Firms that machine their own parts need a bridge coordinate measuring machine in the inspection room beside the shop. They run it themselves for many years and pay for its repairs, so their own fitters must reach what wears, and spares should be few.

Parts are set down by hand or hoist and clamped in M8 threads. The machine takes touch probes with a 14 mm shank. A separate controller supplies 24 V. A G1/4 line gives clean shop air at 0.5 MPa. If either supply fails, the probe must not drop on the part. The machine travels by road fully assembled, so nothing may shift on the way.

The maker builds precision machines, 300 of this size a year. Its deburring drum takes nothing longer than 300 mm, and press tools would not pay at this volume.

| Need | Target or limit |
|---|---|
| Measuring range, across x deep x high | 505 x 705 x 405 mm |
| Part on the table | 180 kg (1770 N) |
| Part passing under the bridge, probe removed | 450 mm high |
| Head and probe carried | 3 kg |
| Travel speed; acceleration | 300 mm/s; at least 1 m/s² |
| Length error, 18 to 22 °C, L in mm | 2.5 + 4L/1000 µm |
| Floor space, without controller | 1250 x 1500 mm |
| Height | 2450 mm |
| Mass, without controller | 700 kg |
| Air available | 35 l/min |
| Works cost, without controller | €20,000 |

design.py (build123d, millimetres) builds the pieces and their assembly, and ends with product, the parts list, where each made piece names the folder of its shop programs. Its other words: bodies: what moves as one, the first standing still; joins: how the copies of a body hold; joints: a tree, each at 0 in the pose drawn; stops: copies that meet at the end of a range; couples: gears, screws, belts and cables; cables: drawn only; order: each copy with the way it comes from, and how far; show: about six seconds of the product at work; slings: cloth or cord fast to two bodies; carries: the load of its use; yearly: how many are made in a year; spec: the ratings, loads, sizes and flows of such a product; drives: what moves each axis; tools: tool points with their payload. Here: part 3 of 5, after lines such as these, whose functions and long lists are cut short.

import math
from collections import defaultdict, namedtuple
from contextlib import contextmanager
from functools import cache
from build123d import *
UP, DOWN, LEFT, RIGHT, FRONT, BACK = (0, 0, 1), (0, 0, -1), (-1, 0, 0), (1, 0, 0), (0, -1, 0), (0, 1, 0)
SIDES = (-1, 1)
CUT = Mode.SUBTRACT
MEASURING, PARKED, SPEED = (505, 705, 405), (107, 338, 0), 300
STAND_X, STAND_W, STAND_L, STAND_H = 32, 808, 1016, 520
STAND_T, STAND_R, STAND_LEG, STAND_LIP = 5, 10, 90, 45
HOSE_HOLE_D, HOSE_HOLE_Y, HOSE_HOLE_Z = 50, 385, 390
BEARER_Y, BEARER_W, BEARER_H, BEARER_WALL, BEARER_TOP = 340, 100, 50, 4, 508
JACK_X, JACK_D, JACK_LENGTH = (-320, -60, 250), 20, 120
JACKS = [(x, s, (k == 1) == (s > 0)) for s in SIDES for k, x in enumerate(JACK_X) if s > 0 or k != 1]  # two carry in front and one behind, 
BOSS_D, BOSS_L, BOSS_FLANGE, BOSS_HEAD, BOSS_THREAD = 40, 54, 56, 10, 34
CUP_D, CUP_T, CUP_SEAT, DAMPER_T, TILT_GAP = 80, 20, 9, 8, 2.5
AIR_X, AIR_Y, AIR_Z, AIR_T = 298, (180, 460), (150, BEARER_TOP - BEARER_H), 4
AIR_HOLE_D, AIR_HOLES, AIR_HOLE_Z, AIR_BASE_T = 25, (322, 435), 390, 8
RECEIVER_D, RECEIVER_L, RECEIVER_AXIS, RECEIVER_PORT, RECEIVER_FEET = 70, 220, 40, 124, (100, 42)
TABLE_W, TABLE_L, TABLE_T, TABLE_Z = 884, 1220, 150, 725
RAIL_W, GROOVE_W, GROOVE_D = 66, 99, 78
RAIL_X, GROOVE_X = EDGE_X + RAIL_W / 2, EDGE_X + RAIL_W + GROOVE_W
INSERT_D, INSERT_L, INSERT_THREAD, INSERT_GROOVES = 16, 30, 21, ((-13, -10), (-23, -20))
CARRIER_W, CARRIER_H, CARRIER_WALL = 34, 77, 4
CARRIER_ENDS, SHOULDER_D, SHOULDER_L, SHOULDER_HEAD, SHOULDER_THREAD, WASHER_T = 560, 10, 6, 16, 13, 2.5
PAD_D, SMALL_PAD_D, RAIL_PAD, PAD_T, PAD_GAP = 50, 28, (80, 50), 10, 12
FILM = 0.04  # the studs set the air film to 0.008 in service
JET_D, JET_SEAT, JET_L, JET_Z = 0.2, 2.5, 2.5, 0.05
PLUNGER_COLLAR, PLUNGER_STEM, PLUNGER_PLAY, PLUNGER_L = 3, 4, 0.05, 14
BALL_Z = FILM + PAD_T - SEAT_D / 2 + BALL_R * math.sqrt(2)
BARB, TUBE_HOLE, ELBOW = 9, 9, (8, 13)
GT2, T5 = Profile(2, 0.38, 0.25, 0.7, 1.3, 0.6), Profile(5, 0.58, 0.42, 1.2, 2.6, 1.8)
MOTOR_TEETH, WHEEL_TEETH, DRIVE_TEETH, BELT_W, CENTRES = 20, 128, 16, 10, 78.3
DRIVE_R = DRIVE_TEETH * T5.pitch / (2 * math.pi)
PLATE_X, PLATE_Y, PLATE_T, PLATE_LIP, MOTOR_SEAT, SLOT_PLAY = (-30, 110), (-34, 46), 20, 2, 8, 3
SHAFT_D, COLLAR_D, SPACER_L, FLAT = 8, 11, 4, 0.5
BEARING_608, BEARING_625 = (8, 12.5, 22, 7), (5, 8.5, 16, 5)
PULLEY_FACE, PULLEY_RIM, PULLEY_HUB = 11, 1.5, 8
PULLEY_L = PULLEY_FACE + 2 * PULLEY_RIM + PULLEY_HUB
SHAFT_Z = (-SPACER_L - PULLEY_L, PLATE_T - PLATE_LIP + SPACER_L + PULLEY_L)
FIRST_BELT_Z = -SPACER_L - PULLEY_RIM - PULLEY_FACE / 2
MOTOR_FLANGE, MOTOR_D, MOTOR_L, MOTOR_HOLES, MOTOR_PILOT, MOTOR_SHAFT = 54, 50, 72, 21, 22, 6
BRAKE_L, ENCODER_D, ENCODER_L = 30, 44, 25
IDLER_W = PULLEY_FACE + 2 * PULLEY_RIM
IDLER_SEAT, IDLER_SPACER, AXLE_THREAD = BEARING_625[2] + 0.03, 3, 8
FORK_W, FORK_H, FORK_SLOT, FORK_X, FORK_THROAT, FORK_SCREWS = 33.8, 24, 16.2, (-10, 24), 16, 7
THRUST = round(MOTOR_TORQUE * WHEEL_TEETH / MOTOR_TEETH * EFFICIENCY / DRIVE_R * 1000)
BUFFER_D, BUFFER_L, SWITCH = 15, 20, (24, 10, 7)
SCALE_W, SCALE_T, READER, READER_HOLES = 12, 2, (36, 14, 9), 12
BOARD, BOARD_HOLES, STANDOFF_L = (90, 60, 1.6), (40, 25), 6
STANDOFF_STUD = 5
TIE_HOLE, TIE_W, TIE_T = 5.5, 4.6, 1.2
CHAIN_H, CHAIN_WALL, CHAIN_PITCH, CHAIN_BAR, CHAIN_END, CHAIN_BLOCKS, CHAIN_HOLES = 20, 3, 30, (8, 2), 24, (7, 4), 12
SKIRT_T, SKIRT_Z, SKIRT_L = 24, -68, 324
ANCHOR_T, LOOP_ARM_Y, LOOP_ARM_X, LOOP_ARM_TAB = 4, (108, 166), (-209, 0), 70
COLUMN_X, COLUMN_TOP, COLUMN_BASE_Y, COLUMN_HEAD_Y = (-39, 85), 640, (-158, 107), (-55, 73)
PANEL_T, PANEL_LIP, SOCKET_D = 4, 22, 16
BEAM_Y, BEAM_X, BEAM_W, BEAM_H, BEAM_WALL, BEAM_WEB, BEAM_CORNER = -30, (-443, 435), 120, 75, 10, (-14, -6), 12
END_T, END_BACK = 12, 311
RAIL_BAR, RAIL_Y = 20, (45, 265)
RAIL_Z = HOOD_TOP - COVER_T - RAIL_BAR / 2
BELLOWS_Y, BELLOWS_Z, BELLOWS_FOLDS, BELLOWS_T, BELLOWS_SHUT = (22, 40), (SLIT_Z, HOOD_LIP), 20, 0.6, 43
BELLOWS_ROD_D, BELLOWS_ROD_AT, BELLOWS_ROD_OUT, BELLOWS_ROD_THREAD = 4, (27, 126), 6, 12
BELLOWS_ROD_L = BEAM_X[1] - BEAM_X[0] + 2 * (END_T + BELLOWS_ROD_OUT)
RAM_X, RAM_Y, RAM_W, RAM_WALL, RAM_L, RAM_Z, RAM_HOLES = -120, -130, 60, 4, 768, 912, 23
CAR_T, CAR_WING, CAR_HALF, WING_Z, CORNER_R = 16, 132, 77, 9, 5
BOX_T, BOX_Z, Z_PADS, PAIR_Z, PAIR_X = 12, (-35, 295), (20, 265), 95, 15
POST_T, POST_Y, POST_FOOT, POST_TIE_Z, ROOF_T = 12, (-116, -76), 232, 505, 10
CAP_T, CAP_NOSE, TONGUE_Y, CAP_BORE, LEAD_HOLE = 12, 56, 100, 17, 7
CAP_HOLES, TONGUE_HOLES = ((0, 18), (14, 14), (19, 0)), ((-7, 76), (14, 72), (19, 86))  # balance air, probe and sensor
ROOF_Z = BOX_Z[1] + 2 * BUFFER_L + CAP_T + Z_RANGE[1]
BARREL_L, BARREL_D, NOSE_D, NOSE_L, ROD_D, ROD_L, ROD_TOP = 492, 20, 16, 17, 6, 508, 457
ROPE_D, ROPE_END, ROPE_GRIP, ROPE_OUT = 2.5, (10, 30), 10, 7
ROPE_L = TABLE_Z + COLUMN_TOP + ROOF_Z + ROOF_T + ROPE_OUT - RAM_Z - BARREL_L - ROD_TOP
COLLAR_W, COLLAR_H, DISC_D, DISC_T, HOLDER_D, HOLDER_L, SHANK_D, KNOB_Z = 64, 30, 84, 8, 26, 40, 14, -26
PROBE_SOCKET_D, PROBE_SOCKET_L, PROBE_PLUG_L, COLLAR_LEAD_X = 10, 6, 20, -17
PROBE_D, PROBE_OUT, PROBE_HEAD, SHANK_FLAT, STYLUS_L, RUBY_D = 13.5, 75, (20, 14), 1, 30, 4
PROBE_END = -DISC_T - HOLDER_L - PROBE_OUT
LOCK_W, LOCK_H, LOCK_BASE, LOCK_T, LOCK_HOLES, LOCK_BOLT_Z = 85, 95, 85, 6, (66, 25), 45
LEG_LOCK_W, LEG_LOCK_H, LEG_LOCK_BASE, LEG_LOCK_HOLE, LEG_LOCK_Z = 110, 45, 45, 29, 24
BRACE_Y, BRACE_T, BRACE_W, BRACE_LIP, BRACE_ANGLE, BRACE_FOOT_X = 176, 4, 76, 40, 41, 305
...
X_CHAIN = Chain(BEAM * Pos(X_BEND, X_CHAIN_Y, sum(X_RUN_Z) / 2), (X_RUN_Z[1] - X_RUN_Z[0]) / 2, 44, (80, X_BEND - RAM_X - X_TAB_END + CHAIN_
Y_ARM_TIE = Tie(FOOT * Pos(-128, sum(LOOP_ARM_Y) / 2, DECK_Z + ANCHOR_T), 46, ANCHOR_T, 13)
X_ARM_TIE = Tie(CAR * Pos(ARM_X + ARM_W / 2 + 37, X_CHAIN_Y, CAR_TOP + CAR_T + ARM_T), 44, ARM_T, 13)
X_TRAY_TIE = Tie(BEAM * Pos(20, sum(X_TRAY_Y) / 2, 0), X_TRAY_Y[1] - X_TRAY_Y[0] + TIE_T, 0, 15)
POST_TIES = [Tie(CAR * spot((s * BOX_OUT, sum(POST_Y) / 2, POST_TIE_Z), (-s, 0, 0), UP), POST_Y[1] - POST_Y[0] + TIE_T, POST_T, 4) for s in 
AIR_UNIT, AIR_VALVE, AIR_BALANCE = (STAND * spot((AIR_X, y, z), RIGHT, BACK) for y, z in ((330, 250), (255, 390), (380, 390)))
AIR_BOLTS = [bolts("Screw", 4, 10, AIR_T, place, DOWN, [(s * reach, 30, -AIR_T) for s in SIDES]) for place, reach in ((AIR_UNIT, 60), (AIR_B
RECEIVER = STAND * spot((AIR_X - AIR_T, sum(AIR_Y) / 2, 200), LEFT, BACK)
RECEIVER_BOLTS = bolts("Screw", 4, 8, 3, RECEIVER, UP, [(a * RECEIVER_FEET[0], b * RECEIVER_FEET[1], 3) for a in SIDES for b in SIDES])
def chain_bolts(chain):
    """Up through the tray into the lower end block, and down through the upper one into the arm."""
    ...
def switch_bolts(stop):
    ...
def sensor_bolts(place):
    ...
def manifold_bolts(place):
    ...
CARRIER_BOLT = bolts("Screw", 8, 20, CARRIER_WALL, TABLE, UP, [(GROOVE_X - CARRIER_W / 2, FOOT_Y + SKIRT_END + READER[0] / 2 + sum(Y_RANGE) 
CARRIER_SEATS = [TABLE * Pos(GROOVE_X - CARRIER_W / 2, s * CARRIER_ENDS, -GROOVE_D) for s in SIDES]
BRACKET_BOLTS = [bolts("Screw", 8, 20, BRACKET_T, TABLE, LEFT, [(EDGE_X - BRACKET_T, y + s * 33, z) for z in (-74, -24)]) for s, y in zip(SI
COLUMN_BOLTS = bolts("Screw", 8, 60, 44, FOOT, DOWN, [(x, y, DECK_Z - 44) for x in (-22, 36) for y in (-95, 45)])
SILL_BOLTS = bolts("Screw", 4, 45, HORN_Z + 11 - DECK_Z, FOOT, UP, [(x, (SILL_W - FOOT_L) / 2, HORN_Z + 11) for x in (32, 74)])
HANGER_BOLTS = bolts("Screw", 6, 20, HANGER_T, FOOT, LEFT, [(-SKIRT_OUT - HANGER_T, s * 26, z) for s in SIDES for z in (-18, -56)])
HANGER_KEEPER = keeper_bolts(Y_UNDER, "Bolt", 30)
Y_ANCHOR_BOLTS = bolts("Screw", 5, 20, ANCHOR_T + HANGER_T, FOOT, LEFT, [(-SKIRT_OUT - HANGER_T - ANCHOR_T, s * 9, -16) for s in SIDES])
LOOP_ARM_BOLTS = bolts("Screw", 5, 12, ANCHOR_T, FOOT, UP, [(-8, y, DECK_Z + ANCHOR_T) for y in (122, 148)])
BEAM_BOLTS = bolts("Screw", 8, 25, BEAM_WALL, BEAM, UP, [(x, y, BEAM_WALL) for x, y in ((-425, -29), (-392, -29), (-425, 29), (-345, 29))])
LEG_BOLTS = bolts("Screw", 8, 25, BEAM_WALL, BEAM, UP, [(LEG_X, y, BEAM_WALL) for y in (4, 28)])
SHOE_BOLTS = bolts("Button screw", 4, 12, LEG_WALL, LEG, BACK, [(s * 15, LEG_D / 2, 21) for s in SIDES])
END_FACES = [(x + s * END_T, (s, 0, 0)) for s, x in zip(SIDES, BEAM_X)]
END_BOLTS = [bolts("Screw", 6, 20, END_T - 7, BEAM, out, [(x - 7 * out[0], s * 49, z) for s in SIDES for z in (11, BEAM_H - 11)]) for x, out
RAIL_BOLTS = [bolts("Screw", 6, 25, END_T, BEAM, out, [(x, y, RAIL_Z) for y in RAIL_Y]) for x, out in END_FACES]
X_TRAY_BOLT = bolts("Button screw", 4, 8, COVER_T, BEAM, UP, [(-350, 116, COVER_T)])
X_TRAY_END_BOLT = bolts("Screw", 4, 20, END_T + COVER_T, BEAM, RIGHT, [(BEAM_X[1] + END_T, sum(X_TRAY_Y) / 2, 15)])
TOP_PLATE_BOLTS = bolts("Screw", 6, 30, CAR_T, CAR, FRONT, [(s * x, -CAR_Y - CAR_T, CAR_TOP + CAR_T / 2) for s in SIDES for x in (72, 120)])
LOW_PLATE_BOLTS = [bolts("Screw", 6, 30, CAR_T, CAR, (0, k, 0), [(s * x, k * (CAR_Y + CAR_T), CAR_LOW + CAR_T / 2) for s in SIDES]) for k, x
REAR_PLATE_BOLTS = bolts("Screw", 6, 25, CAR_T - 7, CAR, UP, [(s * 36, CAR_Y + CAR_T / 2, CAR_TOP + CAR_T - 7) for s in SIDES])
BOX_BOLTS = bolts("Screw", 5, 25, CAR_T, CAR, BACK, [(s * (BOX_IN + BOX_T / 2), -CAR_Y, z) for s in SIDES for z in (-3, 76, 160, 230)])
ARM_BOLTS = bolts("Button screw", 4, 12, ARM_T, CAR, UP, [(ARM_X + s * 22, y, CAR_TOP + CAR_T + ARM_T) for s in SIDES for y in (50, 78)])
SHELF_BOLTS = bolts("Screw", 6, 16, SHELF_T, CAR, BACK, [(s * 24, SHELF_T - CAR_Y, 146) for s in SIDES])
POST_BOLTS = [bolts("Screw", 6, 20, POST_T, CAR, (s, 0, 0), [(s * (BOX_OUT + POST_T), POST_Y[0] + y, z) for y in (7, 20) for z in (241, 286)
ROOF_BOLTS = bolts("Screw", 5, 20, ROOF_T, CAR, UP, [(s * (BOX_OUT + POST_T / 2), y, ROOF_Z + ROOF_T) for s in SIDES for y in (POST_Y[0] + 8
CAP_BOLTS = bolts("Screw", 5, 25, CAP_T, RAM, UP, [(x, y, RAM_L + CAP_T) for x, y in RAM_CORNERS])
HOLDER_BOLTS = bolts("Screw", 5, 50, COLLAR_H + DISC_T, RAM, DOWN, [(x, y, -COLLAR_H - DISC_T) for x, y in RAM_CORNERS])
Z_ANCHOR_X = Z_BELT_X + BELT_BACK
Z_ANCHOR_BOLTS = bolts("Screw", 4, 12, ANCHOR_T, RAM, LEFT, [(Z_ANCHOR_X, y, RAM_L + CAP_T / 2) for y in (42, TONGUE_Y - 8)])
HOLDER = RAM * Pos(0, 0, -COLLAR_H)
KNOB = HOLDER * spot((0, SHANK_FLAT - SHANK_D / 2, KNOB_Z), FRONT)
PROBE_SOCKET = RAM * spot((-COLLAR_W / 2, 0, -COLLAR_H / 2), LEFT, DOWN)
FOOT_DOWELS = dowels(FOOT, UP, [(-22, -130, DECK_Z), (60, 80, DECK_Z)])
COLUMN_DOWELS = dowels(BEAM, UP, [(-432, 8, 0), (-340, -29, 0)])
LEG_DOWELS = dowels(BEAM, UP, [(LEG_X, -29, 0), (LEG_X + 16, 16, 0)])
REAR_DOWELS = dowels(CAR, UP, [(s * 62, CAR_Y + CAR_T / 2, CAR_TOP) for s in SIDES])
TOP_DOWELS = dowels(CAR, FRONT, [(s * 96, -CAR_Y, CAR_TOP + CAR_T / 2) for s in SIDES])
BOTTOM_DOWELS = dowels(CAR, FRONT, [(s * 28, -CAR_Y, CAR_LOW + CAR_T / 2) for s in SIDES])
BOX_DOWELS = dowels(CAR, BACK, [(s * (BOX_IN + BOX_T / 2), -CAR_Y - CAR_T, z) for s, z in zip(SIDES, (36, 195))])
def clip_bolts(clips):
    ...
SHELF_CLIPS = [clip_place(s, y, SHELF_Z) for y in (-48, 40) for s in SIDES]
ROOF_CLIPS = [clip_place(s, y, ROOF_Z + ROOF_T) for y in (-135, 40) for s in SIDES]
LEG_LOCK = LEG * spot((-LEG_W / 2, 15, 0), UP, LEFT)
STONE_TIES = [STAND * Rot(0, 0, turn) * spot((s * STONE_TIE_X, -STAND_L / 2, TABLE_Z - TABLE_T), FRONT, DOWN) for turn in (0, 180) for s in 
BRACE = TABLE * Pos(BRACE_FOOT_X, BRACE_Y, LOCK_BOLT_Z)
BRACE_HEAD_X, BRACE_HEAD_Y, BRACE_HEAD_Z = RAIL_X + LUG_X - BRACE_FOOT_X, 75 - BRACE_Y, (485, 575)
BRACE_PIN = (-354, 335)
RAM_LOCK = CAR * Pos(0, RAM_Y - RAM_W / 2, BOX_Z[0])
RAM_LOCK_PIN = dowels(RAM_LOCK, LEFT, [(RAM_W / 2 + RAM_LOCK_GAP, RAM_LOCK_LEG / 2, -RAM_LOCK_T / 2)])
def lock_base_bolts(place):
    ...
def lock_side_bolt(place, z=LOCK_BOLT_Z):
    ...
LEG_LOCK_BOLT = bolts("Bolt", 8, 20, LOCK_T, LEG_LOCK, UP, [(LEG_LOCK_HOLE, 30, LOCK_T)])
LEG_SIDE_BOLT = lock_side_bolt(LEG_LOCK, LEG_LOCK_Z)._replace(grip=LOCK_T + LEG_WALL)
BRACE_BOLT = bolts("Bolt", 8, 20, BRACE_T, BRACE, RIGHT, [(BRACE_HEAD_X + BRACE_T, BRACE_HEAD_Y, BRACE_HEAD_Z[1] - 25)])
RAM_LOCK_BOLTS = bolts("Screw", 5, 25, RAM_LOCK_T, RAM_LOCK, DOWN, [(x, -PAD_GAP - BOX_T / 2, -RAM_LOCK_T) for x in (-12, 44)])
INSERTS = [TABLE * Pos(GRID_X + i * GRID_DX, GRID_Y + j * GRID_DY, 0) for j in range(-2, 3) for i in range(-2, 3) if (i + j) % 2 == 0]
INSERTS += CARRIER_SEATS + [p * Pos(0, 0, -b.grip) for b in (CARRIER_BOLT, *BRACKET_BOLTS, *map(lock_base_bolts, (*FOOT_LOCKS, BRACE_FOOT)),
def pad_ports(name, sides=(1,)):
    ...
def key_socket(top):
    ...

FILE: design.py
def make_ram_cap():
    half, left = RAM_W / 2, Z_ANCHOR_X + ANCHOR_T
    with BuildPart() as cap:
        prism(Plane.XY, [(-half, -CAP_NOSE, 3), (half, -CAP_NOSE, 3), (half, TONGUE_Y, 3), (left, TONGUE_Y), (left, half, CORNER_R), (-half, half, 2)], CAP_T)
        rod(CAP_BORE, 0, CAP_T, CUT)  # the piston rod and its rope pass through it without touching
        rods([Pos(*p) for p in CAP_HOLES], LEAD_HOLE, 0, CAP_T, CUT)
        rods([Pos(*p) for p in TONGUE_HOLES], TUBE_HOLE, 0, CAP_T, CUT)
        clear(CAP, CAP_BOLTS)
        tap(CAP, Z_ANCHOR_BOLTS)
    return cap.part


def make_ram_collar():
    socket = local([PROBE_SOCKET], RAM)
    with BuildPart() as collar:
        prism(level(-COLLAR_H), oblong(both(COLLAR_W / 2), both(COLLAR_W / 2), 3), COLLAR_H)
        rod(NOSE_D, -COLLAR_H, 0, CUT)  # M16 x 1.5, for the foot of the ISO 6432 cylinder
        rods(socket, PROBE_SOCKET_D, 0, -PROBE_SOCKET_L - 2, CUT)  # M10 x 1
        rods(socket, PROBE_SOCKET_D - 1, 0, -COLLAR_W / 2 - COLLAR_LEAD_X, CUT)
        rods([Pos(COLLAR_LEAD_X, 0, 0)], TUBE_HOLE, 0, -COLLAR_H, CUT)
        clear(RAM, HOLDER_BOLTS)
    return collar.part


def make_probe_holder():
    """Takes the standard 14 mm probe shank."""
    low = -DISC_T - HOLDER_L
    with BuildPart() as holder:
        turned([(0, 0), (DISC_D / 2, 0), (DISC_D / 2, -DISC_T), (HOLDER_D / 2, -DISC_T), (HOLDER_D / 2, low + 2), (HOLDER_D / 2 - 2, low), (0, low)])
        rod(SHANK_D, low, 0, CUT)
        rods(local([KNOB], HOLDER), 4, -1, HOLDER_D / 2, CUT)
        clear(HOLDER, HOLDER_BOLTS)
    return holder.part


# ======== Transport locks

def make_lock_angle():
    with BuildPart() as angle:
        folded(across_y(LOCK_W / 2), [(0, LOCK_H), (0, 0), (LOCK_BASE, 0)], LOCK_T, LOCK_T, LOCK_W)
        clear(Pos(), lock_base_bolts(Pos()), lock_side_bolt(Pos()))
    return angle.part


def make_leg_lock():
    with BuildPart() as angle:
        folded(across_y(LEG_LOCK_W / 2), [(0, LEG_LOCK_H), (0, 0), (LEG_LOCK_BASE, 0)], LOCK_T, LOCK_T, LEG_LOCK_W)
        clear(LEG_LOCK, LEG_LOCK_BOLT, LEG_SIDE_BOLT)
    return angle.part


def make_brace():
    """Runs from the table to the column's head; one long edge is folded back to stiffen it."""
    t, rise, half = BRACE_T, slope(BRACE_ANGLE), BRACE_W / 2 / math.cos(math.radians(BRACE_ANGLE))
    (low, high), head = BRACE_HEAD_Z, BRACE_HEAD_X + 3 * t
    up_along = Vector(-1, 0, rise).normalized()
    with BuildPart() as brace:
        prism(across_y(t), [(LOCK_W / 2, -35), (LOCK_W / 2, half - rise * LOCK_W / 2), ((half - high) / rise, high), (head, high), (head, -rise * head - half), ((35 - half) / rise, -35)], t)
        folded(level(low), [(head + 20, t), (BRACE_HEAD_X, t), (BRACE_HEAD_X, BRACE_HEAD_Y - 18)], t, t, high - low)
        edge = Plane(Vector(0, 0, half) + up_along * 30, x_dir=(rise, 0, 1), z_dir=up_along)
        flip = 1 if edge.y_dir.Y > 0 else -1
        folded(edge, [(-20, 0), (2.5 * t, 0), (2.5 * t, flip * BRACE_LIP)][::flip], t, t, 650)
        rods([spot((0, 0, 0), BACK)], CLEARANCE[8], 0, t, CUT)
        rods([spot((BRACE_PIN[0], 0, BRACE_PIN[1]), BACK)], CLEARANCE[8], 0, t, CUT)
        clear(BRACE, BRACE_BOLT)
    return brace.part

def make_ram_lock():
    """The pin in its short leg enters the ram and carries it; the foam pad keeps it from rattling."""
    (left, right), inner = RAM_LOCK_X, RAM_W / 2 + RAM_LOCK_GAP
    with BuildPart() as lock:
        prism(level(-RAM_LOCK_T), [(left, -RAM_LOCK_D, 3), (right, -RAM_LOCK_D, 3), (right, RAM_LOCK_LEG, 3), (inner, RAM_LOCK_LEG, 1), (inner, -RAM_LOCK_GAP, 4.5), (left, -RAM_LOCK_GAP, 3)], RAM_LOCK_T)
        clear(RAM_LOCK, RAM_LOCK_BOLTS)
        press_holes(RAM_LOCK, RAM_LOCK_PIN, right - inner)
    return lock.part


def make_carriage_lock():
    """Screwed up through the bottom plate: its dog enters the beam, and its shoulder draws the carriage down on its pads"""
    (dog, reach), (head, high), r = X_LOCK_DOG, X_LOCK_HEAD, X_LOCK_D / 2
    with BuildPart() as screw:
        turned([(0, -reach), (dog / 2 - 0.5, -reach), (dog / 2, 0.5 - reach), (dog / 2, 0), (r - 0.5, 0), (r, 0.5), (r, X_LOCK_L),
                (head / 2, X_LOCK_L), (head / 2, X_LOCK_L + high), (0, X_LOCK_L + high)])
        key_socket(X_LOCK_L + high)
    return screw.part


def make_lock_pad():
    """Drawn at its free thickness; the lock squeezes it by a third against the ram."""
    with BuildPart() as pad:
        block(both(LOCK_PAD_W / 2), (-RAM_LOCK_GAP, LOCK_PAD_T - RAM_LOCK_GAP), (-RAM_LOCK_T, 0))
    return pad.part


# ======== Junction board

def make_junction_board():
    with BuildPart() as board:
        prism(Plane.XY, oblong(both(BOARD[0] / 2), both(BOARD[1] / 2)), BOARD[2])
        rods(BOARD_POSTS, 3.2, 0, BOARD[2], CUT)
    return board.part


# ======== Bought parts

def make_screw(d, length):
    across, high, key = CAP_HEAD[d]
    with BuildPart() as screw:
        turned([(0, -length), (0.4 * d, -length), (d / 2, 0.1 * d - length), (d / 2, 0), (across / 2, 0), (across / 2, 0.9 * high), (across / 2 - 0.1 * d, high), (0, high)])
        hexagon(key, 0.45 * high, high, CUT)
    return screw.part


def make_button_screw(d, length):
    across, high, key = BUTTON_HEAD
    with BuildPart() as screw:
        turned([(0, -length), (d / 2, -length), (d / 2, 0), (across / 2, 0), (across / 2, 0.35), (across / 2 - 0.8, 1.4), (key * 0.65, high), (0, high)])
        hexagon(key, 0.4 * high, high, CUT)
    return screw.part


def make_countersunk_screw(d, length):
    across, high, key = SUNK_HEAD
    with BuildPart() as screw:
        turned([(0, -length), (0.4 * d, -length), (d / 2, 0.1 * d - length), (d / 2, -high), (across / 2, 0), (0, 0)])
        hexagon(key, -0.7 * high, 0, CUT)
    return screw.part


def make_shoulder_screw():
    with BuildPart() as screw:
        rod(8, -SHOULDER_THREAD, 0)
        rod(SHOULDER_D, 0, SHOULDER_L)
        rod(SHOULDER_HEAD, SHOULDER_L, SHOULDER_L + 7)
        hexagon(5, SHOULDER_L + 3, SHOULDER_L + 7, CUT)
    return screw.part


def make_dowel():
    with BuildPart() as dowel:
        rod(DOWEL_D, 0, DOWEL_L)
        chamfer(dowel.edges().filter_by(GeomType.CIRCLE), DOWEL_D / 10)
    return dowel.part


def make_bolt(d, length):
    with BuildPart() as bolt:
        rod(d, -length, 0)
        hexagon(HEX_HEAD[d][0], 0, HEX_HEAD[d][1])
    return bolt.part


def make_nut(d, flats, height):
    with BuildPart() as nut:
        hexagon(flats, 0, height)
        rod(d, 0, height, CUT)
    return nut.part


def make_set_screw():
    with BuildPart() as screw:
        rod(4, -5, 0)
        hexagon(2, -2, 0, CUT)
    return screw.part


def make_ring(bore, outside, width):
    with BuildPart() as ring:
        rod(outside, 0, width)
        rod(bore, 0, width, CUT)
    return ring.part


def make_inner_ring(bore, shoulder, outside, width):
    return make_ring(bore, shoulder, width)


def make_outer_ring(bore, shoulder, outside, width):
    return make_ring(shoulder + 0.6, outside, width)


def make_idler_axle():
    shoulder = (FORK_W + FORK_SLOT) / 2
    with BuildPart() as axle:
        rod(9, 0, 4)
        rod(BEARING_625[0], -shoulder, 0)
        rod(4, -shoulder - AXLE_THREAD, -shoulder)
        hexagon(2.5, 1.5, 4, CUT)
    return axle.part


def tooth(profile, play=0):
    """One belt tooth: along the belt, and outward from the pitch line."""
    root, tip, low = profile.root / 2 + play, profile.tip / 2 + play, -profile.land - profile.depth - play
    return [(-root, -profile.land), (-tip, low), (tip, low), (root, -profile.land)]


def flanged_teeth(profile, teeth, start):
    """A pulley's teeth between their two flanges, from z = start upward."""
    r = teeth * profile.pitch / (2 * math.pi)
    rim = [((r + h - 0.02) * math.cos(a := (k * profile.pitch + u) / r), (r + h - 0.02) * math.sin(a)) for k in range(teeth) for u, h in tooth(profile, 0.1)]
    extrude(Face(Wire.make_polygon([(x, y, start + PULLEY_RIM) for x, y in rim])), amount=PULLEY_FACE, dir=UP)
    for z in (start, start + PULLEY_RIM + PULLEY_FACE):
        rod(round(2 * r + 3.5), z, z + PULLEY_RIM)


def make_pulley(profile, teeth, bore, hub):
    """Flanged, with the hub and its set screw at the far end."""
    with BuildPart() as pulley:
        flanged_teeth(profile, teeth, 0)
        rod(hub, PULLEY_RIM + PULLEY_FACE, PULLEY_L)
        rod(bore, 0, PULLEY_L, CUT)
        rods([spot((0, 0, PULLEY_L - PULLEY_HUB / 2), FRONT)], 4, 0, hub, CUT)
    return pulley.part


def make_idler():
    """Toothed like the drive pulley, with no hub."""
    half = IDLER_W / 2
    with BuildPart() as idler:
        flanged_teeth(T5, DRIVE_TEETH, -half)
        rod(IDLER_SEAT, -BEARING_625[3], half, CUT)  # two 625 bearings are bonded in with retaining compound
        rod(BEARING_625[2] - 3, -half, half, CUT)
    return idler.part


def make_belt(profile, teeth_1, teeth_2, span):
    """A toothed belt round one pulley at the origin and another at x = span."""
    r1, r2 = (teeth * profile.pitch / (2 * math.pi) for teeth in (teeth_1, teeth_2))
    a = math.asin((r1 - r2) / span)
    wrap, run = r1 * (math.pi / 2 + a), span * math.cos(a)
    half = wrap + run + r2 * (math.pi / 2 - a)

    def point(s, h):
        s, side = abs((s + half) % (2 * half) - half), 1 if (s + half) % (2 * half) >= half else -1
        if s < wrap:
            return -(r1 + h) * math.cos(s / r1), side * (r1 + h) * math.sin(s / r1), -BELT_W / 2
        if s < wrap + run:
            return (r1 + h) * math.sin(a) + (s - wrap) * math.cos(a), side * ((r1 + h) * math.cos(a) - (s - wrap) * math.sin(a)), -BELT_W / 2
        return span + (r2 + h) * math.cos((half - s) / r2), side * (r2 + h) * math.sin((half - s) / r2), -BELT_W / 2

    teeth = round(2 * half / profile.pitch)
    back = [point(s, profile.back) for s in (-wrap, 0, wrap, wrap + run, half, -wrap - run)]
    with BuildPart() as belt:
        with BuildLine() as outside:
            ThreePointArc(*back[:3])
            Line(*back[2:4])
            ThreePointArc(*back[3:])
            Line(back[5], back[0])
        inside = Wire.make_polygon([point(2 * half * k / teeth + u, h) for k in range(teeth) for u, h in tooth(profile)])
        extrude(Face(outside.wire(), [inside]), amount=BELT_W, dir=UP)
    return belt.part


def make_motor(brake=0):
    end = MOTOR_L + brake
    with BuildPart() as motor:
        prism(Plane.XY, oblong(both(MOTOR_FLANGE / 2), both(MOTOR_FLANGE / 2), 6), 10)
        rod(MOTOR_PILOT, -2, 0)
        rod(MOTOR_D, 10, MOTOR_L)
        if brake:
            rod(MOTOR_D - 4, MOTOR_L, MOTOR_L + 2)
            rod(MOTOR_D, MOTOR_L + 2, end)
        rod(ENCODER_D, end, end + ENCODER_L)
        rod(MOTOR_SHAFT + 0.1, -2, MOTOR_L - 10, CUT)
        rods([Pos(a * MOTOR_HOLES, b * MOTOR_HOLES, 0) for a in SIDES for b in SIDES], 4, 0, 10, CUT)
    return motor.part


def make_motor_shaft():
    r, tip = MOTOR_SHAFT / 2, -MOTOR_SEAT - SPACER_L - PULLEY_L
    with BuildPart() as shaft:
        rod(MOTOR_SHAFT, tip, MOTOR_L - 10.1)
        block(both(r), (-r, FLAT - r), (tip, tip + PULLEY_HUB), CUT)
    return shaft.part


def make_barb(d):
    with BuildPart() as barb:
        rod(5, -4, 0)
        hexagon(7, 0, 3)
        rod(d, 3, BARB)
        rod(2, -4, BARB, CUT)
    return barb.part


def make_port_plug():
    with BuildPart() as plug:
        rod(5, -4, 0)
        hexagon(7, 0, 3)
    return plug.part


def make_elbow():
    reach, tip = ELBOW
    with BuildPart() as elbow:
        rod(5, -4, 0)
        block(both(4), both(4), (0, reach + 4))
        rods([spot((0, 0, reach), RIGHT)], 4, 0, tip)
    return elbow.part


def make_cylinder():
    """Stands on the ram's collar; air over the piston lifts it."""
    low = -BARREL_L
    with BuildPart() as barrel:
        rod(BARREL_D - 2.7, low, 0)
        for z in (-12, low):
            rod(BARREL_D, z, z + 12)
        rod(NOSE_D, low - NOSE_L, NOSE_L)
        rod(16, low + 12, -12, CUT)
        rod(ROD_D + 0.2, -12, NOSE_L, CUT)
        rods([spot((0, BARREL_D / 2, z), BACK) for z in (-6, low + 6)], 5, 0, -5, CUT)  # the lower port stays open
    return barrel.part


def make_piston_rod():
    with BuildPart() as piston:
        rod(ROD_D, -ROD_L, 0)
        rod(15.8, -ROD_L, 27 - ROD_L)
    return piston.part


def make_balance_rope():
    """Hangs the piston from the tower top, and passes no side force to the ram."""
    across, length = ROPE_END
    with BuildPart() as rope:
        rod(across, -ROPE_GRIP, length - ROPE_GRIP)
        rod(ROD_D, -ROPE_GRIP, 2, CUT)
        rod(ROPE_D, length - ROPE_GRIP, ROPE_L)
        rod(ROD_D, ROPE_L - 1.5 * length, ROPE_L)
    return rope.part


def make_buffer():
    with BuildPart() as buffer:
        turned([(0, -10), (2, -10), (2, 0), (BUFFER_D / 2, 0), (BUFFER_D / 2, BUFFER_L, 1.5), (0, BUFFER_L)])
    return buffer.part


def make_limit_switch():
    with BuildPart() as switch:
        block(both(SWITCH[0] / 2), both(SWITCH[1] / 2), (0, SWITCH[2]))
        clear(SWITCH_AT, switch_bolts(Pos()), sunk=SWITCH[2])
    return switch.part


def make_scale(travel, screws=()):
    """The glass lies in its spar on an elastic film, and is fast to it only at the middle; the two are drawn as one"""
    across, high, _ = SUNK_HEAD
    with BuildPart() as scale_strip:
        block((travel[0] - READER[0] / 2 - 2, travel[1] + READER[0] / 2 + 2), both(SCALE_W / 2), (PAD_GAP - SCALE_T, PAD_GAP))
        if screws:
            rods(screws, CLEARANCE[3], 0, -SCALE_T, CUT)
            with Locations(*[p * Pos(0, 0, -high / 2) for p in screws]):
                Cone(across / 2 - high, across / 2, high, mode=CUT)
    return scale_strip.part


def make_reader():
    with BuildPart() as reader:
        block(both(READER[0] / 2), both(READER[1] / 2), (0, READER[2]))
        rods([Pos(s * READER_HOLES, 0, 0) for s in SIDES], 3, 0, 6, CUT)
    return reader.part


def make_sensor():
    with BuildPart() as sensor:
        prism(Plane.XY, oblong((-5, SENSOR_L), both(4), 2), SENSOR_T)
        rod(CLEARANCE[3], 0, SENSOR_T, CUT)
    return sensor.part


def make_standoff():
    with BuildPart() as standoff:
        hexagon(5.5, 0, STANDOFF_L)
        rod(3, -STANDOFF_STUD, 0)
        rod(3, 1, STANDOFF_L, CUT)
    return standoff.part


def make_socket():
    with BuildPart() as socket:
        rod(SOCKET_D, -12, 12)
        rod(SOCKET_D + 5, 0, 2)
        rod(SOCKET_D - 3, 3, 12, CUT)
    return socket.part


def make_grommet(hole, t):
    r = hole / 2
    with BuildPart() as grommet:
        turned([(r - 3, -2), (r + 1.5, -2), (r + 1.5, 0), (r, 0), (r, t), (r + 3, t), (r + 3, t + 2), (r - 3, t + 2)])
    return grommet.part


def make_cable_bush(d):
    """Grips a line where its loop leaves the ram's cap."""
    with BuildPart() as bush:
        rod(TUBE_HOLE + 0.4, -8, 0)
        rod(TUBE_HOLE + 3, 0, 2)
        rod(d, -8, 2, CUT)
    return bush.part


def make_chain(chain):
    r, half, (long, thick) = chain.r, chain.width / 2, CHAIN_BAR
    links = [Pos(-x, 0, s * r) for s, length in zip(SIDES, chain.runs) for x in range(CHAIN_PITCH, int(length) - CHAIN_END - long, CHAIN_PITCH)]
    count = round(math.pi * r / CHAIN_PITCH)
    links += [Rot(0, 180 * k / count, 0) * Pos(0, 0, r) for k in range(count + 1)]
    with BuildSketch(across_y(CHAIN_WALL / 2)) as band:
        Circle(r + CHAIN_H / 2)
        Circle(r - CHAIN_H / 2, mode=CUT)
        Rectangle(2 * r, 4 * r, align=(Align.MAX, Align.CENTER), mode=CUT)
        for s, length in zip(SIDES, chain.runs):
            with Locations((0, s * r)):
                Rectangle(length, CHAIN_H, align=(Align.MAX, Align.CENTER))
    with BuildPart() as carrier:
        for s in SIDES:
            extrude(Pos(0, s * (half - CHAIN_WALL / 2), 0) * band.sketch, amount=CHAIN_WALL, dir=FRONT)
        with Locations(*[link * Pos(0, 0, s * (CHAIN_H / 2 - thick)) for link in links for s in SIDES]):
            Box(long, chain.width - CHAIN_WALL, thick)
        for s, length, t in zip(SIDES, chain.runs, CHAIN_BLOCKS):
            block((-length, CHAIN_END - length), both(half), (s * r - CHAIN_H / 2, s * r - CHAIN_H / 2 + t))
        tap(chain.at, chain_bolts(chain)[0], through=CHAIN_BLOCKS[0])
        clear(chain.at, chain_bolts(chain)[1])
    return carrier.part


def make_cable_tie(tie):
    half = (tie.span - TIE_T) / 2
    with BuildPart() as band:
        for grow, mode in ((TIE_T, Mode.ADD), (0, CUT)):
            prism(across_x(-TIE_W / 2), oblong(both(half + grow), (-tie.below - grow, tie.above + grow), grow), TIE_W, mode)
        block(both(3.5), both(3), (tie.above, tie.above + 5))
    return band.part


def make_bellows(start, end):
    step = (end - start - 2 * BELLOWS_T) / (2 * BELLOWS_FOLDS)
    pleats = [(start + BELLOWS_T + k * step, BELLOWS_Y[k % 2]) for k in range(2 * BELLOWS_FOLDS + 1)]
    with BuildPart() as bellows:
        prism(level(BELLOWS_Z[0]), pleats + [(x, y + 3) for x, y in reversed(pleats)], BELLOWS_Z[1] - BELLOWS_Z[0])
        for x in (start, end - BELLOWS_T):
            block((x, x + BELLOWS_T), BELLOWS_Y, BELLOWS_Z)
        rods([spot((start, *BELLOWS_ROD_AT), RIGHT)], BELLOWS_ROD_D + 1, 0, end - start, CUT)
    return bellows.part


def air_module(half, pattern, place):
    block(both(half), (-20, 38), (0, AIR_BASE_T))
    tap(place, pattern, through=AIR_BASE_T)


def make_air_unit():
    """In the way of the air: G1/4 inlet, shut-off valve, two filters, regulator with gauge."""
    with BuildPart() as unit:
        air_module(80, AIR_BOLTS[0], AIR_UNIT)
        for x in (-60, -20, 20, 60):
            block((x - 19, x + 19), both(20), (3, 52))
        rods([spot((0, 0, 30), RIGHT)], 14, -86, 105)
        rods([spot((x, 0, 30), FRONT) for x in (-20, 20)], 36, 20, 85)
        rods([spot((x, 0, 30), BACK) for x in (-60, 60)], 30, 20, 22)
        rods([spot((x, 0, 30), FRONT) for x in (-60, 60)], 30, 20, 50)
        rods([Pos(-60, 0, 52)], 42, 0, 22)
    return unit.part


def make_air_valve():
    with BuildPart() as valve:
        air_module(32, AIR_BOLTS[2], AIR_VALVE)
        block(both(32), both(15), (3, 40))
        block((-28, -4), (-55, -15), (8, 36))
        rods([spot((16, -15, 22), FRONT)], 22, 0, 35)
        rods([spot((0, 0, 22), RIGHT)], 10, -40, 40)
    return valve.part


def make_air_receiver():
    """Keeps the bearings afloat for nearly two seconds after the valve has shut."""
    x, y = RECEIVER_FEET
    axis = [spot((0, 0, RECEIVER_AXIS), RIGHT)]
    with BuildPart() as receiver:
        rods(axis, RECEIVER_D, *both(RECEIVER_L / 2))
        fillet(receiver.edges().filter_by(GeomType.CIRCLE), 12)
        rods(axis, 14, *both(RECEIVER_PORT))
        for s in SIDES:
            block((s * (x - 20), s * (x + 8)), both(y + 7), (0, 3))
            block((s * (x - 20), s * (x - 17)), both(20), (0, RECEIVER_AXIS))
        clear(RECEIVER, RECEIVER_BOLTS)
    return receiver.part


def make_balance_regulator():
    with BuildPart() as regulator:
        air_module(20, AIR_BOLTS[1], AIR_BALANCE)
        block(both(20), both(18), (3, 42))
        rods([spot((0, -18, 22), FRONT)], 28, 0, 35)
        rods([Pos(0, 0, 42)], 28, 0, 14)
        rods([spot((0, 0, 22), RIGHT)], 9, -28, 28)
    return regulator.part


def make_probe():
    """Its shoulder seats on the holder's mouth, and the thumb screw bears on the flat of its 14 mm shank."""
    mouth, (head, high) = PROBE_END + PROBE_OUT, PROBE_HEAD
    with BuildPart() as probe:
        rod(SHANK_D - 0.03, mouth, -DISC_T)
        block(both(SHANK_D), (-SHANK_D, SHANK_FLAT - SHANK_D / 2), (KNOB_Z - 5, KNOB_Z + 5), CUT)
        rod(head, mouth - high, mouth)
        rod(PROBE_D, PROBE_END, mouth)
        rod(2, PROBE_END, PROBE_END + 4, CUT)
    return probe.part


def make_probe_socket():
    with BuildPart() as socket:
        rod(PROBE_SOCKET_D, *both(PROBE_SOCKET_L))
        hexagon(12, 0, 2)
        rod(PROBE_SOCKET_D - 3, 1, PROBE_SOCKET_L, CUT)
    return socket.part


def make_probe_plug():
    with BuildPart() as plug:
        rod(PROBE_SOCKET_D + 3, 2, 9)
        rod(PROBE_SOCKET_D, 9, PROBE_PLUG_L)
        rod(PROBE_SOCKET_D, 2, PROBE_SOCKET_L + 0.5, CUT)
        rods([spot((0, 0, PROBE_PLUG_L - 4), RIGHT)], 6, 0, PROBE_SOCKET_D)
    return plug.part


def make_stylus():
    """M2 stylus with a ruby ball."""
    with BuildPart() as stylus:
        turned([(0, 3), (1, 3), (1, 0), (1.5, 0), (1.5, -3), (0.75, -5), (0.75, -STYLUS_L), (0, -STYLUS_L)])
        with Locations((0, 0, -STYLUS_L)):
            Sphere(RUBY_D / 2)
    return stylus.part


def make_thumb_screw():
    with BuildPart() as screw:
        turned([(0, 0), (2, 0), (2, 10), (4, 10), (4, 16), (8, 16), (8, 19.5), (0, 19.5)])
    return screw.part


# ======== Putting it together

PLACES, BODIES, FASTENERS = defaultdict(list), defaultdict(list), {}
JOINS, JOINTS, STOPS, COUPLES, DRIVES, ORDER = [], [], [], [], [], []
BENCHES = [ORDER]


def numbers(vector):
    return [round(v, 4) + 0 for v in vector]


def place(name, body, at):
    PLACES[name].append(at)
    BODIES[body].append(copy := f"{name}-{len(PLACES[name])}")
    return copy


def step(copies, way, travel):
    BENCHES[-1].append({"put": copies, "from": numbers(way), "travel": travel})


def put(name, body, at, way=UP, travel=40, **joins):
    """Fits one copy, from a direction in its own axes; joins name what it is welded, glued or pressed to."""
    step([copy := place(name, body, at)], towards(at, way), travel)
    JOINS.extend([copy, other, kind] for kind, others in joins.items() for other in others)
    return copy


def put_unit(parts, way, travel):
    """Fits the fixed and the moving part of one bought unit."""
    step(copies := [place(*part) for part in parts], way, travel)
    return copies


@contextmanager
def aside(name, way, travel):
    """What is put inside this block is built on the bench, then fitted as one."""
    BENCHES.append([])
    yield
    ORDER.append({"group": name, "steps": BENCHES.pop()})
    step([f"@{name}"], way, travel)


def fasten(body, *patterns, sunk=0):
    copies = []
    for b in patterns:
        FASTENERS[name := f"{b.kind} M{b.d}x{b.length}"] = b
        batch = [place(name, body, seat) for seat in b.seats]
        for way in dict.fromkeys(tuple(numbers(towards(seat, UP))) for seat in b.seats):
            step([c for c, seat in zip(batch, b.seats) if tuple(numbers(towards(seat, UP))) == way], way, b.length + sunk + 2)
        copies += batch
    return copies


def joint(name, kind, on, at, way=UP, moves=None, **more):
    JOINTS.append({"name": name, "type": kind, "on": on, "moves": moves or name, "at": numbers(at.position), "axis": numbers(towards(at, way)), **more})


def fit_pad(name, body, at, way, travel, fittings=("Barb",)):
    """A pad gets its jet and its fittings on the bench; way is in its own axes."""
    with aside(f"{name.lower()} {len(PLACES[name]) + 1}", towards(at, way), travel):
        disc = put(name, body, pad := at * Pos(0, 0, FILM))
        put("Jet", body, pad * Pos(0, 0, JET_Z), DOWN, 5, glue=[disc])
        for mouth, fitting in zip(pad_ports(name, (1, -1)), fittings):
            put(fitting, body, pad * mouth, UP, 8)


def fit_studs(name, body, pads, wall):
    for p in pads:
        ball = p * Pos(0, 0, BALL_Z)
        if name == "Sprung stud":
            with aside(f"sprung stud {len(PLACES[name]) + 1}", towards(p, UP), wall + 6):
                put("Plunger", body, ball)
                put("Disc springs", body, ball * Pos(0, 0, PLUNGER_COLLAR), UP, PLUNGER_L)
                put(name, body, ball, UP, PLUNGER_L)
        else:
            put(name, body, ball, UP, wall + 6)
        put("Stud nut", body, p * Pos(0, 0, PAD_GAP + wall), UP, 12)


def fit_dowels(body, places, seat):
    for at in places:
        put("Dowel", body, at * Pos(0, 0, -DOWEL_L / 2), UP, DOWEL_L, press=[seat])


def fit_chain(name, body, chain, slide):
    BENCHES[-1].append({"put": [place(name, body, chain.at)], "in_place": "wound"})
    for carrier, pattern in zip((body, slide), chain_bolts(chain)):
        fasten(carrier, pattern)


def fit_manifold(body, at, inlet, spare=()):
    put("Manifold", body, at)
    fasten(body, manifold_bolts(at))
    for k, mouth in enumerate(MANIFOLD_MOUTHS):
        put("Feed barb" if k in inlet else "Port plug" if k in spare else "Barb", body, at * mouth, UP, 8)


def fit_stops(body, stops):
    for at in stops:
        put("Buffer", body, at, UP, 12)
        put("Limit switch", body, at * SWITCH_AT, UP, 10)
        fasten(body, switch_bolts(at))


def fit_sensor(body, at):
    put("Temperature sensor", body, at, UP, 10)
    fasten(body, sensor_bolts(at))


def fit_board(body, at):
    for post in BOARD_POSTS:
        put("Standoff", body, at * post, UP, 10)
    put("Junction board", body, board := at * Pos(0, 0, STANDOFF_L), UP, 10)
    fasten(body, Bolts("Screw", 3, 6, BOARD[2], [board * post * Pos(0, 0, BOARD[2]) for post in BOARD_POSTS]))


def fit_clips(clips):
    for at in clips:
        put("Cover clip", "carriage", at, UP, 10)
    fasten("carriage", clip_bolts(clips))


def fit_pulley(name, body, at, bore):
    """Its set screw bears on the shaft's flat, and goes in with thread locker."""
    pulley = put(name, body, at, UP, PULLEY_L + 2)
    put("Set screw", body, at * spot((0, FLAT - bore / 2, PULLEY_L - PULLEY_HUB / 2), FRONT) * Pos(0, 0, 5), UP, 15)
    return pulley


def fit_belt(name, body, at):
    BENCHES[-1].append({"put": [belt := place(name, body, at)], "in_place": "wound"})
    return belt


def fit_tie(name, body, tie, on):
    BENCHES[-1].append({"put": [band := place(name, body, tie.at)], "in_place": "tied"})
    JOINS.append([band, on, "tie"])


def fit_drive(axis, d, body, motor="Motor", way=BACK):
    """Motor, first belt and output shaft of one axis."""
    rotor, shaft, unit = f"{axis} rotor", f"{axis} shaft", d.unit
    with aside(f"{axis} drive", way, 200):
        put("Drive plate", body, unit)
        for z in (PLATE_T - PLATE_LIP - BEARING_608[3], 0):
            put_unit([("Shaft bearing outer ring", body, unit * Pos(0, 0, z)), ("Shaft bearing inner ring", shaft, unit * Pos(0, 0, z))], towards(unit, DOWN), PLATE_T)
            put("Shaft spacer", shaft, unit * Pos(0, 0, z - SPACER_L), DOWN, PLATE_T)
        put("Drive shaft", shaft, unit, UP, 50)
        stator, armature = put_unit([(motor, body, seat := unit * Pos(CENTRES, 0, MOTOR_SEAT)), (f"{motor} shaft", rotor, seat)], towards(unit, UP), 50)
        fasten(body, *[b._replace(seats=[unit * s for s in b.seats]) for b in (KEEPER_BOLTS, MOTOR_BOLTS)])
        large = fit_pulley("Large pulley", shaft, unit * spot((0, 0, -SPACER_L), DOWN, LEFT), SHAFT_D)
        pinion = fit_pulley("Motor pulley", rotor, unit * spot((CENTRES, 0, -SPACER_L), DOWN, LEFT), MOTOR_SHAFT)
        pulley = fit_pulley("Drive pulley", shaft, unit * Pos(0, 0, SHAFT_Z[1] - PULLEY_L), SHAFT_D)
        first = fit_belt("Motor belt", body, unit * Pos(0, 0, FIRST_BELT_Z))
    fasten(body, d.mount)
    joint(rotor, "hinge", body, unit * Pos(CENTRES, 0, MOTOR_SEAT))
    joint(shaft, "hinge", body, unit * Pos(0, 0, PLATE_T / 2))
    COUPLES.append({"follows": rotor, "drive": shaft, "between": [pinion, large], "belt": first})
    DRIVES.append({"joint": axis, "by": [stator, armature], "rated": THRUST, "peak": 2 * THRUST, "speed": SPEED, "brake": motor != "Motor"})
    return pulley


def fit_belt_run(axis, d, body, slide, pulley):
    """Idler and main belt of one axis; the belt's clamp rides on the slide.

    The endless belt is laid into the open fork; the idler follows it in, and the axle closes the fork last."""
    shaft, idler, wheel = f"{axis} shaft", f"{axis} idler", d.belt * Pos(d.span, 0, 0)
    put("Idler fork", body, wheel, LEFT, 30)
    for seat in d.tension.seats:
        put("Tension nut", body, seat * Pos(0, 0, -d.tension.grip - THIN_NUT[5][1]), tuple(towards(seat.inverse() * d.belt, UP)), 20)
    fasten(body, d.tension)
    belt = fit_belt(f"{axis} belt", body, d.belt)
    with aside(f"{axis} return", towards(d.belt, LEFT), 30):
        roller = put("Idler", idler, wheel * Rot(0, 0, math.degrees(d.span / DRIVE_R)))
        for z in (-BEARING_625[3], 0):
            outer, _ = put_unit([("Idler bearing outer ring", idler, wheel * Pos(0, 0, z)), ("Idler bearing inner ring", body, wheel * Pos(0, 0, z))], towards(wheel, UP), 15)
            JOINS.append([outer, roller, "glue"])
        for z, way in ((-BEARING_625[3] - IDLER_SPACER, DOWN), (BEARING_625[3], UP)):
            put("Idler spacer", body, wheel * Pos(0, 0, z), way, 10)
    put("Idler axle", body, wheel * Pos(0, 0, FORK_W / 2), UP, FORK_W + 2)
    clamp = put("Belt clamp", slide, d.clamp * Pos(0, 0, T5.back + T5.land), UP, 3)
    fasten(slide, d.grip)
    joint(idler, "hinge", body, wheel)
    COUPLES.extend([{"follows": shaft, "drive": axis, "ratio": -360 / (DRIVE_TEETH * T5.pitch), "between": [pulley, clamp], "belt": belt},
                    {"follows": idler, "drive": shaft, "between": [roller, pulley], "belt": belt}])


def build_stand():
    ends = []
    for turn in (0, 180):
        at = STAND * Rot(0, 0, turn) * Pos(0, -STAND_L / 2, 0)
        ends.append(end := put("Stand end", "frame", at, FRONT, 100))
        for s in SIDES:
            put("Sole", "frame", at * Pos(s * (STAND_W - STAND_LEG) / 2, STAND_LEG / 2, 0), (s, 0, 0), 120, weld=[end])
        for tie in (STONE_TIES[2:] if turn else STONE_TIES[:2]):
            put("Tie bar", "frame", tie, DOWN, 20, weld=[end])
        if not turn:
            sides = [put(name, "frame", STAND * Pos(s * STAND_W / 2, 0, 0), (s, 0, 0), 60, weld=ends) for s, name in zip(SIDES, ("Left side", "Right side"))]
            with aside("rear bearer", BACK, 200):
                rear = fit_bearer(1)
                panel = put("Air panel", "frame", STAND, DOWN, 20, weld=[rear])
            with aside("front bearer", BACK, 20):
                front = fit_bearer(-1)
    JOINS.extend([side, other, "weld"] for side in sides for other in (ends[1], front, rear))
    # The welded stand is coated before the rest goes in.
    dampers = []
    for x, s, carries in JACKS:
        top = TABLE_Z - TABLE_T
        at, tip = STAND * Pos(x, s * BEARER_Y, 0), top - (DAMPER_T + CUP_T - CUP_SEAT if carries else TILT_GAP)
        fasten("frame", bolts("Bolt", JACK_D, JACK_LENGTH, 0, at, DOWN, [(0, 0, tip - JACK_LENGTH)]))
        put("Jack nut", "frame", at * Pos(0, 0, BEARER_TOP + BOSS_HEAD), UP, 60)
        if carries:
            cup = put("Support cup", "frame", at * Pos(0, 0, tip - CUP_SEAT))
            dampers.append(put("Damper", "frame", at * Pos(0, 0, top - DAMPER_T), glue=[cup]))
    put("Large grommet", "frame", STAND * spot((STAND_T - STAND_W / 2, HOSE_HOLE_Y, HOSE_HOLE_Z), LEFT), UP, 12, snap=sides[:1])
    fit_air_supply(panel)
    return dampers


def fit_air_supply(panel):
    """Each part comes down between the bearers, and goes along the panel to its place."""
    first = len(ORDER)
    for y in AIR_HOLES[::-1]:
        put("Small grommet", "frame", STAND * spot((AIR_X - AIR_T, y, AIR_HOLE_Z), RIGHT), UP, 12, snap=[panel])
    for name, at, pattern in zip(("Air unit", "Balance regulator", "Air valve", "Air receiver"), (AIR_UNIT, AIR_BALANCE, AIR_VALVE, RECEIVER), (*AIR_BOLTS, RECEIVER_BOLTS)):
        put(name, "frame", at, UP, 10)
        fasten("frame", pattern)
    for move in ORDER[first:]:
        move["path"] = [numbers(Vector(move.pop("from")) * move.pop("travel")), [0, -BEARER_Y, 0], [-AIR_X, 0, 0], [0, 0, STAND_H]]


def fit_bearer(side):
    bearer = put("Bearer", "frame", at := STAND * Pos(0, side * BEARER_Y, BEARER_TOP))
    for x in (x for x, s, _ in JACKS if s == side):
        put("Jack boss", "frame", at * Pos(x, 0, 0), UP, BOSS_L + 5, weld=[bearer])
    return bearer


def build_table(dampers):
    table = put("Table", "frame", TABLE, UP, 200, rests=dampers)
    for at in INSERTS:
        put("Table insert", "frame", at, UP, INSERT_L + 5, glue=[table])


def build_foot():
    """The foot is lowered onto its top pads; each flank pad then slides into its gap and gets its stud."""
    for at in Y_TOP:
        fit_pad("Rail pad", "bridge", at, UP, 15)
    with aside("drive column", UP, 120):
        fit_dowels("bridge", FOOT_DOWELS, put("Foot", "bridge", FOOT))
        fit_studs("Long stud", "bridge", Y_TOP, SKIRT_T)
        fasten("bridge", keeper_bolts(Y_TOP), sunk=SKIRT_T)
        fit_dowels("bridge", COLUMN_DOWELS, put("Column", "bridge", FOOT))
        put("Sill block", "bridge", FOOT)
        put("Sill", "bridge", FOOT)
        fit_tie("Y arm tie", "bridge", Y_ARM_TIE, put("Loop arm", "bridge", FOOT))
        fasten("bridge", COLUMN_BOLTS, SILL_BOLTS, LOOP_ARM_BOLTS)
        fit_manifold("bridge", Y_MANIFOLD, (2, 3))
    # The two outer studs alone set the bridge's yaw and the reader's gap; the sprung inner ones are set once, before the scale goes in.
    for at, stud in zip(Y_FLANK, ("Long stud", "Long stud", "Sprung stud", "Sprung stud")):
        fit_pad("Rail pad", "bridge", at, LEFT, 140)
        fit_studs(stud, "bridge", [at], SKIRT_T)
        fasten("bridge", keeper_bolts([at]), sunk=SKIRT_T)
    with aside("hanger", LEFT, 80):
        put("Hanger", "bridge", FOOT)
        fit_studs("Sprung stud", "bridge", Y_UNDER, SKIRT_T)
        fasten("bridge", HANGER_KEEPER)
        fit_pad("Rail pad", "bridge", Y_UNDER[0], DOWN, 15)
    put("Y anchor", "bridge", FOOT, LEFT)
    fasten("bridge", HANGER_BOLTS, Y_ANCHOR_BOLTS)
    with aside("Y reader", BACK, 60):
        put("Reader block", "bridge", Y_READER)
        put("Reader", "bridge", Y_READER, UP, 10)
        fasten("bridge", Y_READER_BOLTS)
    fasten("bridge", BLOCK_BOLTS)

def build_bridge():
    fit_pad("Rail pad", "bridge", Y_LEG[0], UP, 15, ["Elbow"])
    with aside("leg", UP, 30):
        shoe = put("Leg shoe", "bridge", LEG)
        fit_studs("Long stud", "bridge", Y_LEG, SKIRT_T)
        fasten("bridge", keeper_bolts(Y_LEG), sunk=SKIRT_T)
        leg = put("Leg", "bridge", LEG, UP, 60, glue=[shoe])
        fasten("bridge", SHOE_BOLTS)
        fit_dowels("bridge", LEG_DOWELS, put("Leg head", "bridge", LEG * Pos(0, 0, COLUMN_TOP), UP, 50, glue=[leg]))
    with aside("beam", UP, 30):
        beam = put("Beam", "bridge", BEAM)
        put("X scale", "bridge", X_READER, DOWN, 10, glue=[beam])
        fit_sensor("bridge", X_SENSOR)
    fasten("bridge", BEAM_BOLTS, LEG_BOLTS)
    with aside("scale carrier", UP, 90):
        carrier = put("Scale carrier", "frame", TABLE)
        put("Y scale", "frame", Y_READER, DOWN, 10, glue=[carrier])
        fit_sensor("frame", Y_SENSOR)
        for s, at in zip(SIDES, CARRIER_SEATS):
            put("Rubber washer", "frame", at * Pos(0, 0, CARRIER_WALL), UP, CARRIER_H)
            put("Carrier plug", "frame", TABLE * spot((GROOVE_X - CARRIER_W / 2, s * TABLE_L / 2, CARRIER_H / 2 - GROOVE_D), (0, s, 0), RIGHT), UP, 15, press=[carrier])
    fasten("frame", CARRIER_BOLT, sunk=CARRIER_H)
    for at in CARRIER_SEATS:
        put("Shoulder screw", "frame", at, UP, CARRIER_H + SHOULDER_THREAD + 2)
    for name, pattern, stop in zip(("Front bracket", "Rear bracket"), BRACKET_BOLTS, Y_STOPS):
        put(name, "frame", TABLE, LEFT)
        fasten("frame", pattern)
        fit_stops("frame", [stop])
    fit_belt_run("Y", Y_DRIVE, "frame", "bridge", fit_drive("Y", Y_DRIVE, "frame"))


def build_ram():
    top = BARREL * Pos(0, 0, ROD_TOP)
    with aside("ram", FRONT, 80):
        ram = put("Ram", "ram", RAM)
        put("Z scale", "ram", Z_READER, DOWN, 10)
        fasten("ram", Z_SCALE_BOLTS)
        put("Temperature sensor", "ram", Z_SENSOR, RIGHT, 90, glue=[ram])
        with aside("counterbalance", DOWN, BARREL_L + ROD_TOP + ROPE_L + 10):
            put("Ram collar", "ram", RAM)
            put("Probe socket", "ram", PROBE_SOCKET, UP, 10)
            put_unit([("Cylinder", "ram", BARREL), ("Piston rod", "carriage", top)], UP, 20)
            put("Elbow", "ram", BARREL * spot((0, BARREL_D / 2, -6), BACK, UP), UP, 8)
            put("Rod nut", "carriage", top * Pos(0, 0, -ROPE_GRIP - NUT[ROD_D][1]), UP, 20)
            put("Balance rope", "carriage", top, UP, 15)
        cap = put("Ram cap", "ram", CAP, UP, ROOF_Z - BOX_Z[1] + 10)
        for name, hole in zip(("Tube bush", "Cable bush", "Cable bush"), TONGUE_HOLES):
            put(name, "ram", CAP * spot((*hole, 0), DOWN), UP, 12, press=[cap])
        put("Probe holder", "ram", HOLDER, DOWN)
        fasten("ram", CAP_BOLTS, HOLDER_BOLTS)
        put("Probe", "ram", HOLDER, DOWN, 50)
        put("Thumb screw", "ram", KNOB, UP, 10)
        put("Stylus", "ram", HOLDER * Pos(0, 0, PROBE_END), DOWN, 10)
        put("Probe plug", "ram", PROBE_SOCKET, UP, 10)


def build_z_slide():
    """Each pad slides into its gap from one end of the box, and gets its stud; the upper ones go first."""
    with aside("Z slide", FRONT, 150):
        build_ram()
        put("Main plate", "carriage", CAR, BACK)
        with aside("guide box", FRONT, 110):
            fit_dowels("carriage", BOX_DOWELS, put("Guide box", "carriage", CAR))
            put("Reader", "carriage", Z_READER, UP, 10)
            fasten("carriage", Z_READER_BOLTS)
            fit_stops("carriage", Z_STOPS[:1])
        fasten("carriage", BOX_BOLTS)
        for at in Z_SIDE[3:] + Z_REAR + Z_SIDE[:3]:
            z = local([at], CAR)[0].position.Z
            way, travel = (UP, BOX_Z[1] - z) if at is Z_SIDE[3] else (DOWN, z - BOX_Z[0])
            fit_pad("Ram pad", "carriage", at, tuple(towards(at.inverse(), way)), travel + SMALL_PAD_D, ("Barb", "Port plug" if at is Z_REAR[2] else "Barb"))
            fit_studs("Short stud", "carriage", [at], CAR_T if at in Z_REAR else BOX_T)


def build_carriage():
    """The top plate is lowered onto its three pads; the other pads slide into their gaps once the carriage is closed."""
    for at in X_TOP:
        fit_pad("Air pad", "carriage", at, UP, 15)
    with aside("top plate", UP, 130):
        fit_dowels("carriage", REAR_DOWELS, put("Rear plate", "carriage", CAR))
        fit_dowels("carriage", TOP_DOWELS, put("Top plate", "carriage", CAR))
        fasten("carriage", REAR_PLATE_BOLTS)
        fit_studs("Short stud", "carriage", X_TOP, CAR_T)
        fit_manifold("carriage", X_MANIFOLD, (8,), (10,))
        fit_tie("X arm tie", "carriage", X_ARM_TIE, put("X arm", "carriage", CAR))
        fasten("carriage", ARM_BOLTS)
    with aside("bottom plate", DOWN, 40):
        fit_dowels("carriage", BOTTOM_DOWELS, put("Bottom plate", "carriage", CAR))
        put("Reader", "carriage", X_READER, UP, 10)
        fasten("carriage", X_READER_BOLTS)
        fit_stops("carriage", X_STOPS)
    fasten("carriage", LOW_PLATE_BOLTS[1])
    build_z_slide()
    fasten("carriage", TOP_PLATE_BOLTS, LOW_PLATE_BOLTS[0])
    for at, s in zip(X_FRONT + X_REAR + X_UNDER, 3 * SIDES):
        fit_pad("Air pad", "carriage", at, tuple(towards(at.inverse(), (s, 0, 0))), 70)
        fit_studs("Short stud", "carriage", [at], CAR_T)


def build_beam_ends():
    for s, name, pattern in zip(SIDES, ("Left end plate", "Right end plate"), END_BOLTS):
        put(name, "bridge", BEAM, (s, 0, 0))
        fasten("bridge", pattern)
    fit_tie("X tray tie", "bridge", X_TRAY_TIE, put("X tray", "bridge", BEAM, BACK, 260))
    fasten("bridge", X_TRAY_BOLT, X_TRAY_END_BOLT)
    put("Tray nut", "bridge", X_TRAY_END_BOLT.seats[0] * spot((0, 0, -X_TRAY_END_BOLT.grip), DOWN), UP, 10)
    fit_chain("X chain", "bridge", X_CHAIN, "carriage")
    fit_belt_run("X", X_DRIVE, "bridge", "carriage", fit_drive("X", X_DRIVE, "bridge"))
    for y in RAIL_Y:
        put("Cover rail", "bridge", BEAM * Pos(0, y, RAIL_Z))
    fasten("bridge", *RAIL_BOLTS)
    fit_board("bridge", X_BOARD)
    put("Bellows", "carriage", CAR, FRONT, 100, glue=["Left end plate-1", "Top plate-1"])
    # The right bellows stands shut at the beam's end; nothing ties it to the carriage, so it does not follow X
    put("Right bellows", "bridge", BEAM, FRONT, 100, glue=["Right end plate-1"])
    put("Bellows rod", "bridge", BEAM * spot((BEAM_X[0] - END_T - BELLOWS_ROD_OUT, *BELLOWS_ROD_AT), RIGHT), UP, BELLOWS_ROD_L)
    for x, out in END_FACES:
        put("Bellows nut", "bridge", BEAM * spot((x, *BELLOWS_ROD_AT), out), UP, 10)


def build_tower():
    with aside("motor shelf", BACK, 60):
        put("Motor shelf", "carriage", CAR)
        fit_clips(SHELF_CLIPS)
        pulley = fit_drive("Z", Z_DRIVE, "carriage", "Brake motor", UP)
        fit_board("carriage", Z_BOARD)
    fasten("carriage", SHELF_BOLTS)
    put("Z anchor", "ram", RAM, UP, 100)
    fasten("ram", Z_ANCHOR_BOLTS)
    for s, at, pattern, tie in zip(SIDES, POSTS, POST_BOLTS, POST_TIES):
        fit_tie("Post tie", "carriage", tie, put("Tower post", "carriage", at, (s, 0, 0), 20))
        fasten("carriage", pattern)
    put("Rod nut", "carriage", ROOF * Pos(0, RAM_Y, -NUT[ROD_D][1]), UP, 30)
    put("Tower top", "carriage", ROOF)
    fasten("carriage", ROOF_BOLTS)
    put("Rod nut", "carriage", ROOF * Pos(0, RAM_Y, ROOF_T), UP, 15)
    fit_stops("carriage", Z_STOPS[1:])
    fit_belt_run("Z", Z_DRIVE, "carriage", "ram", pulley)
    fit_clips(ROOF_CLIPS)
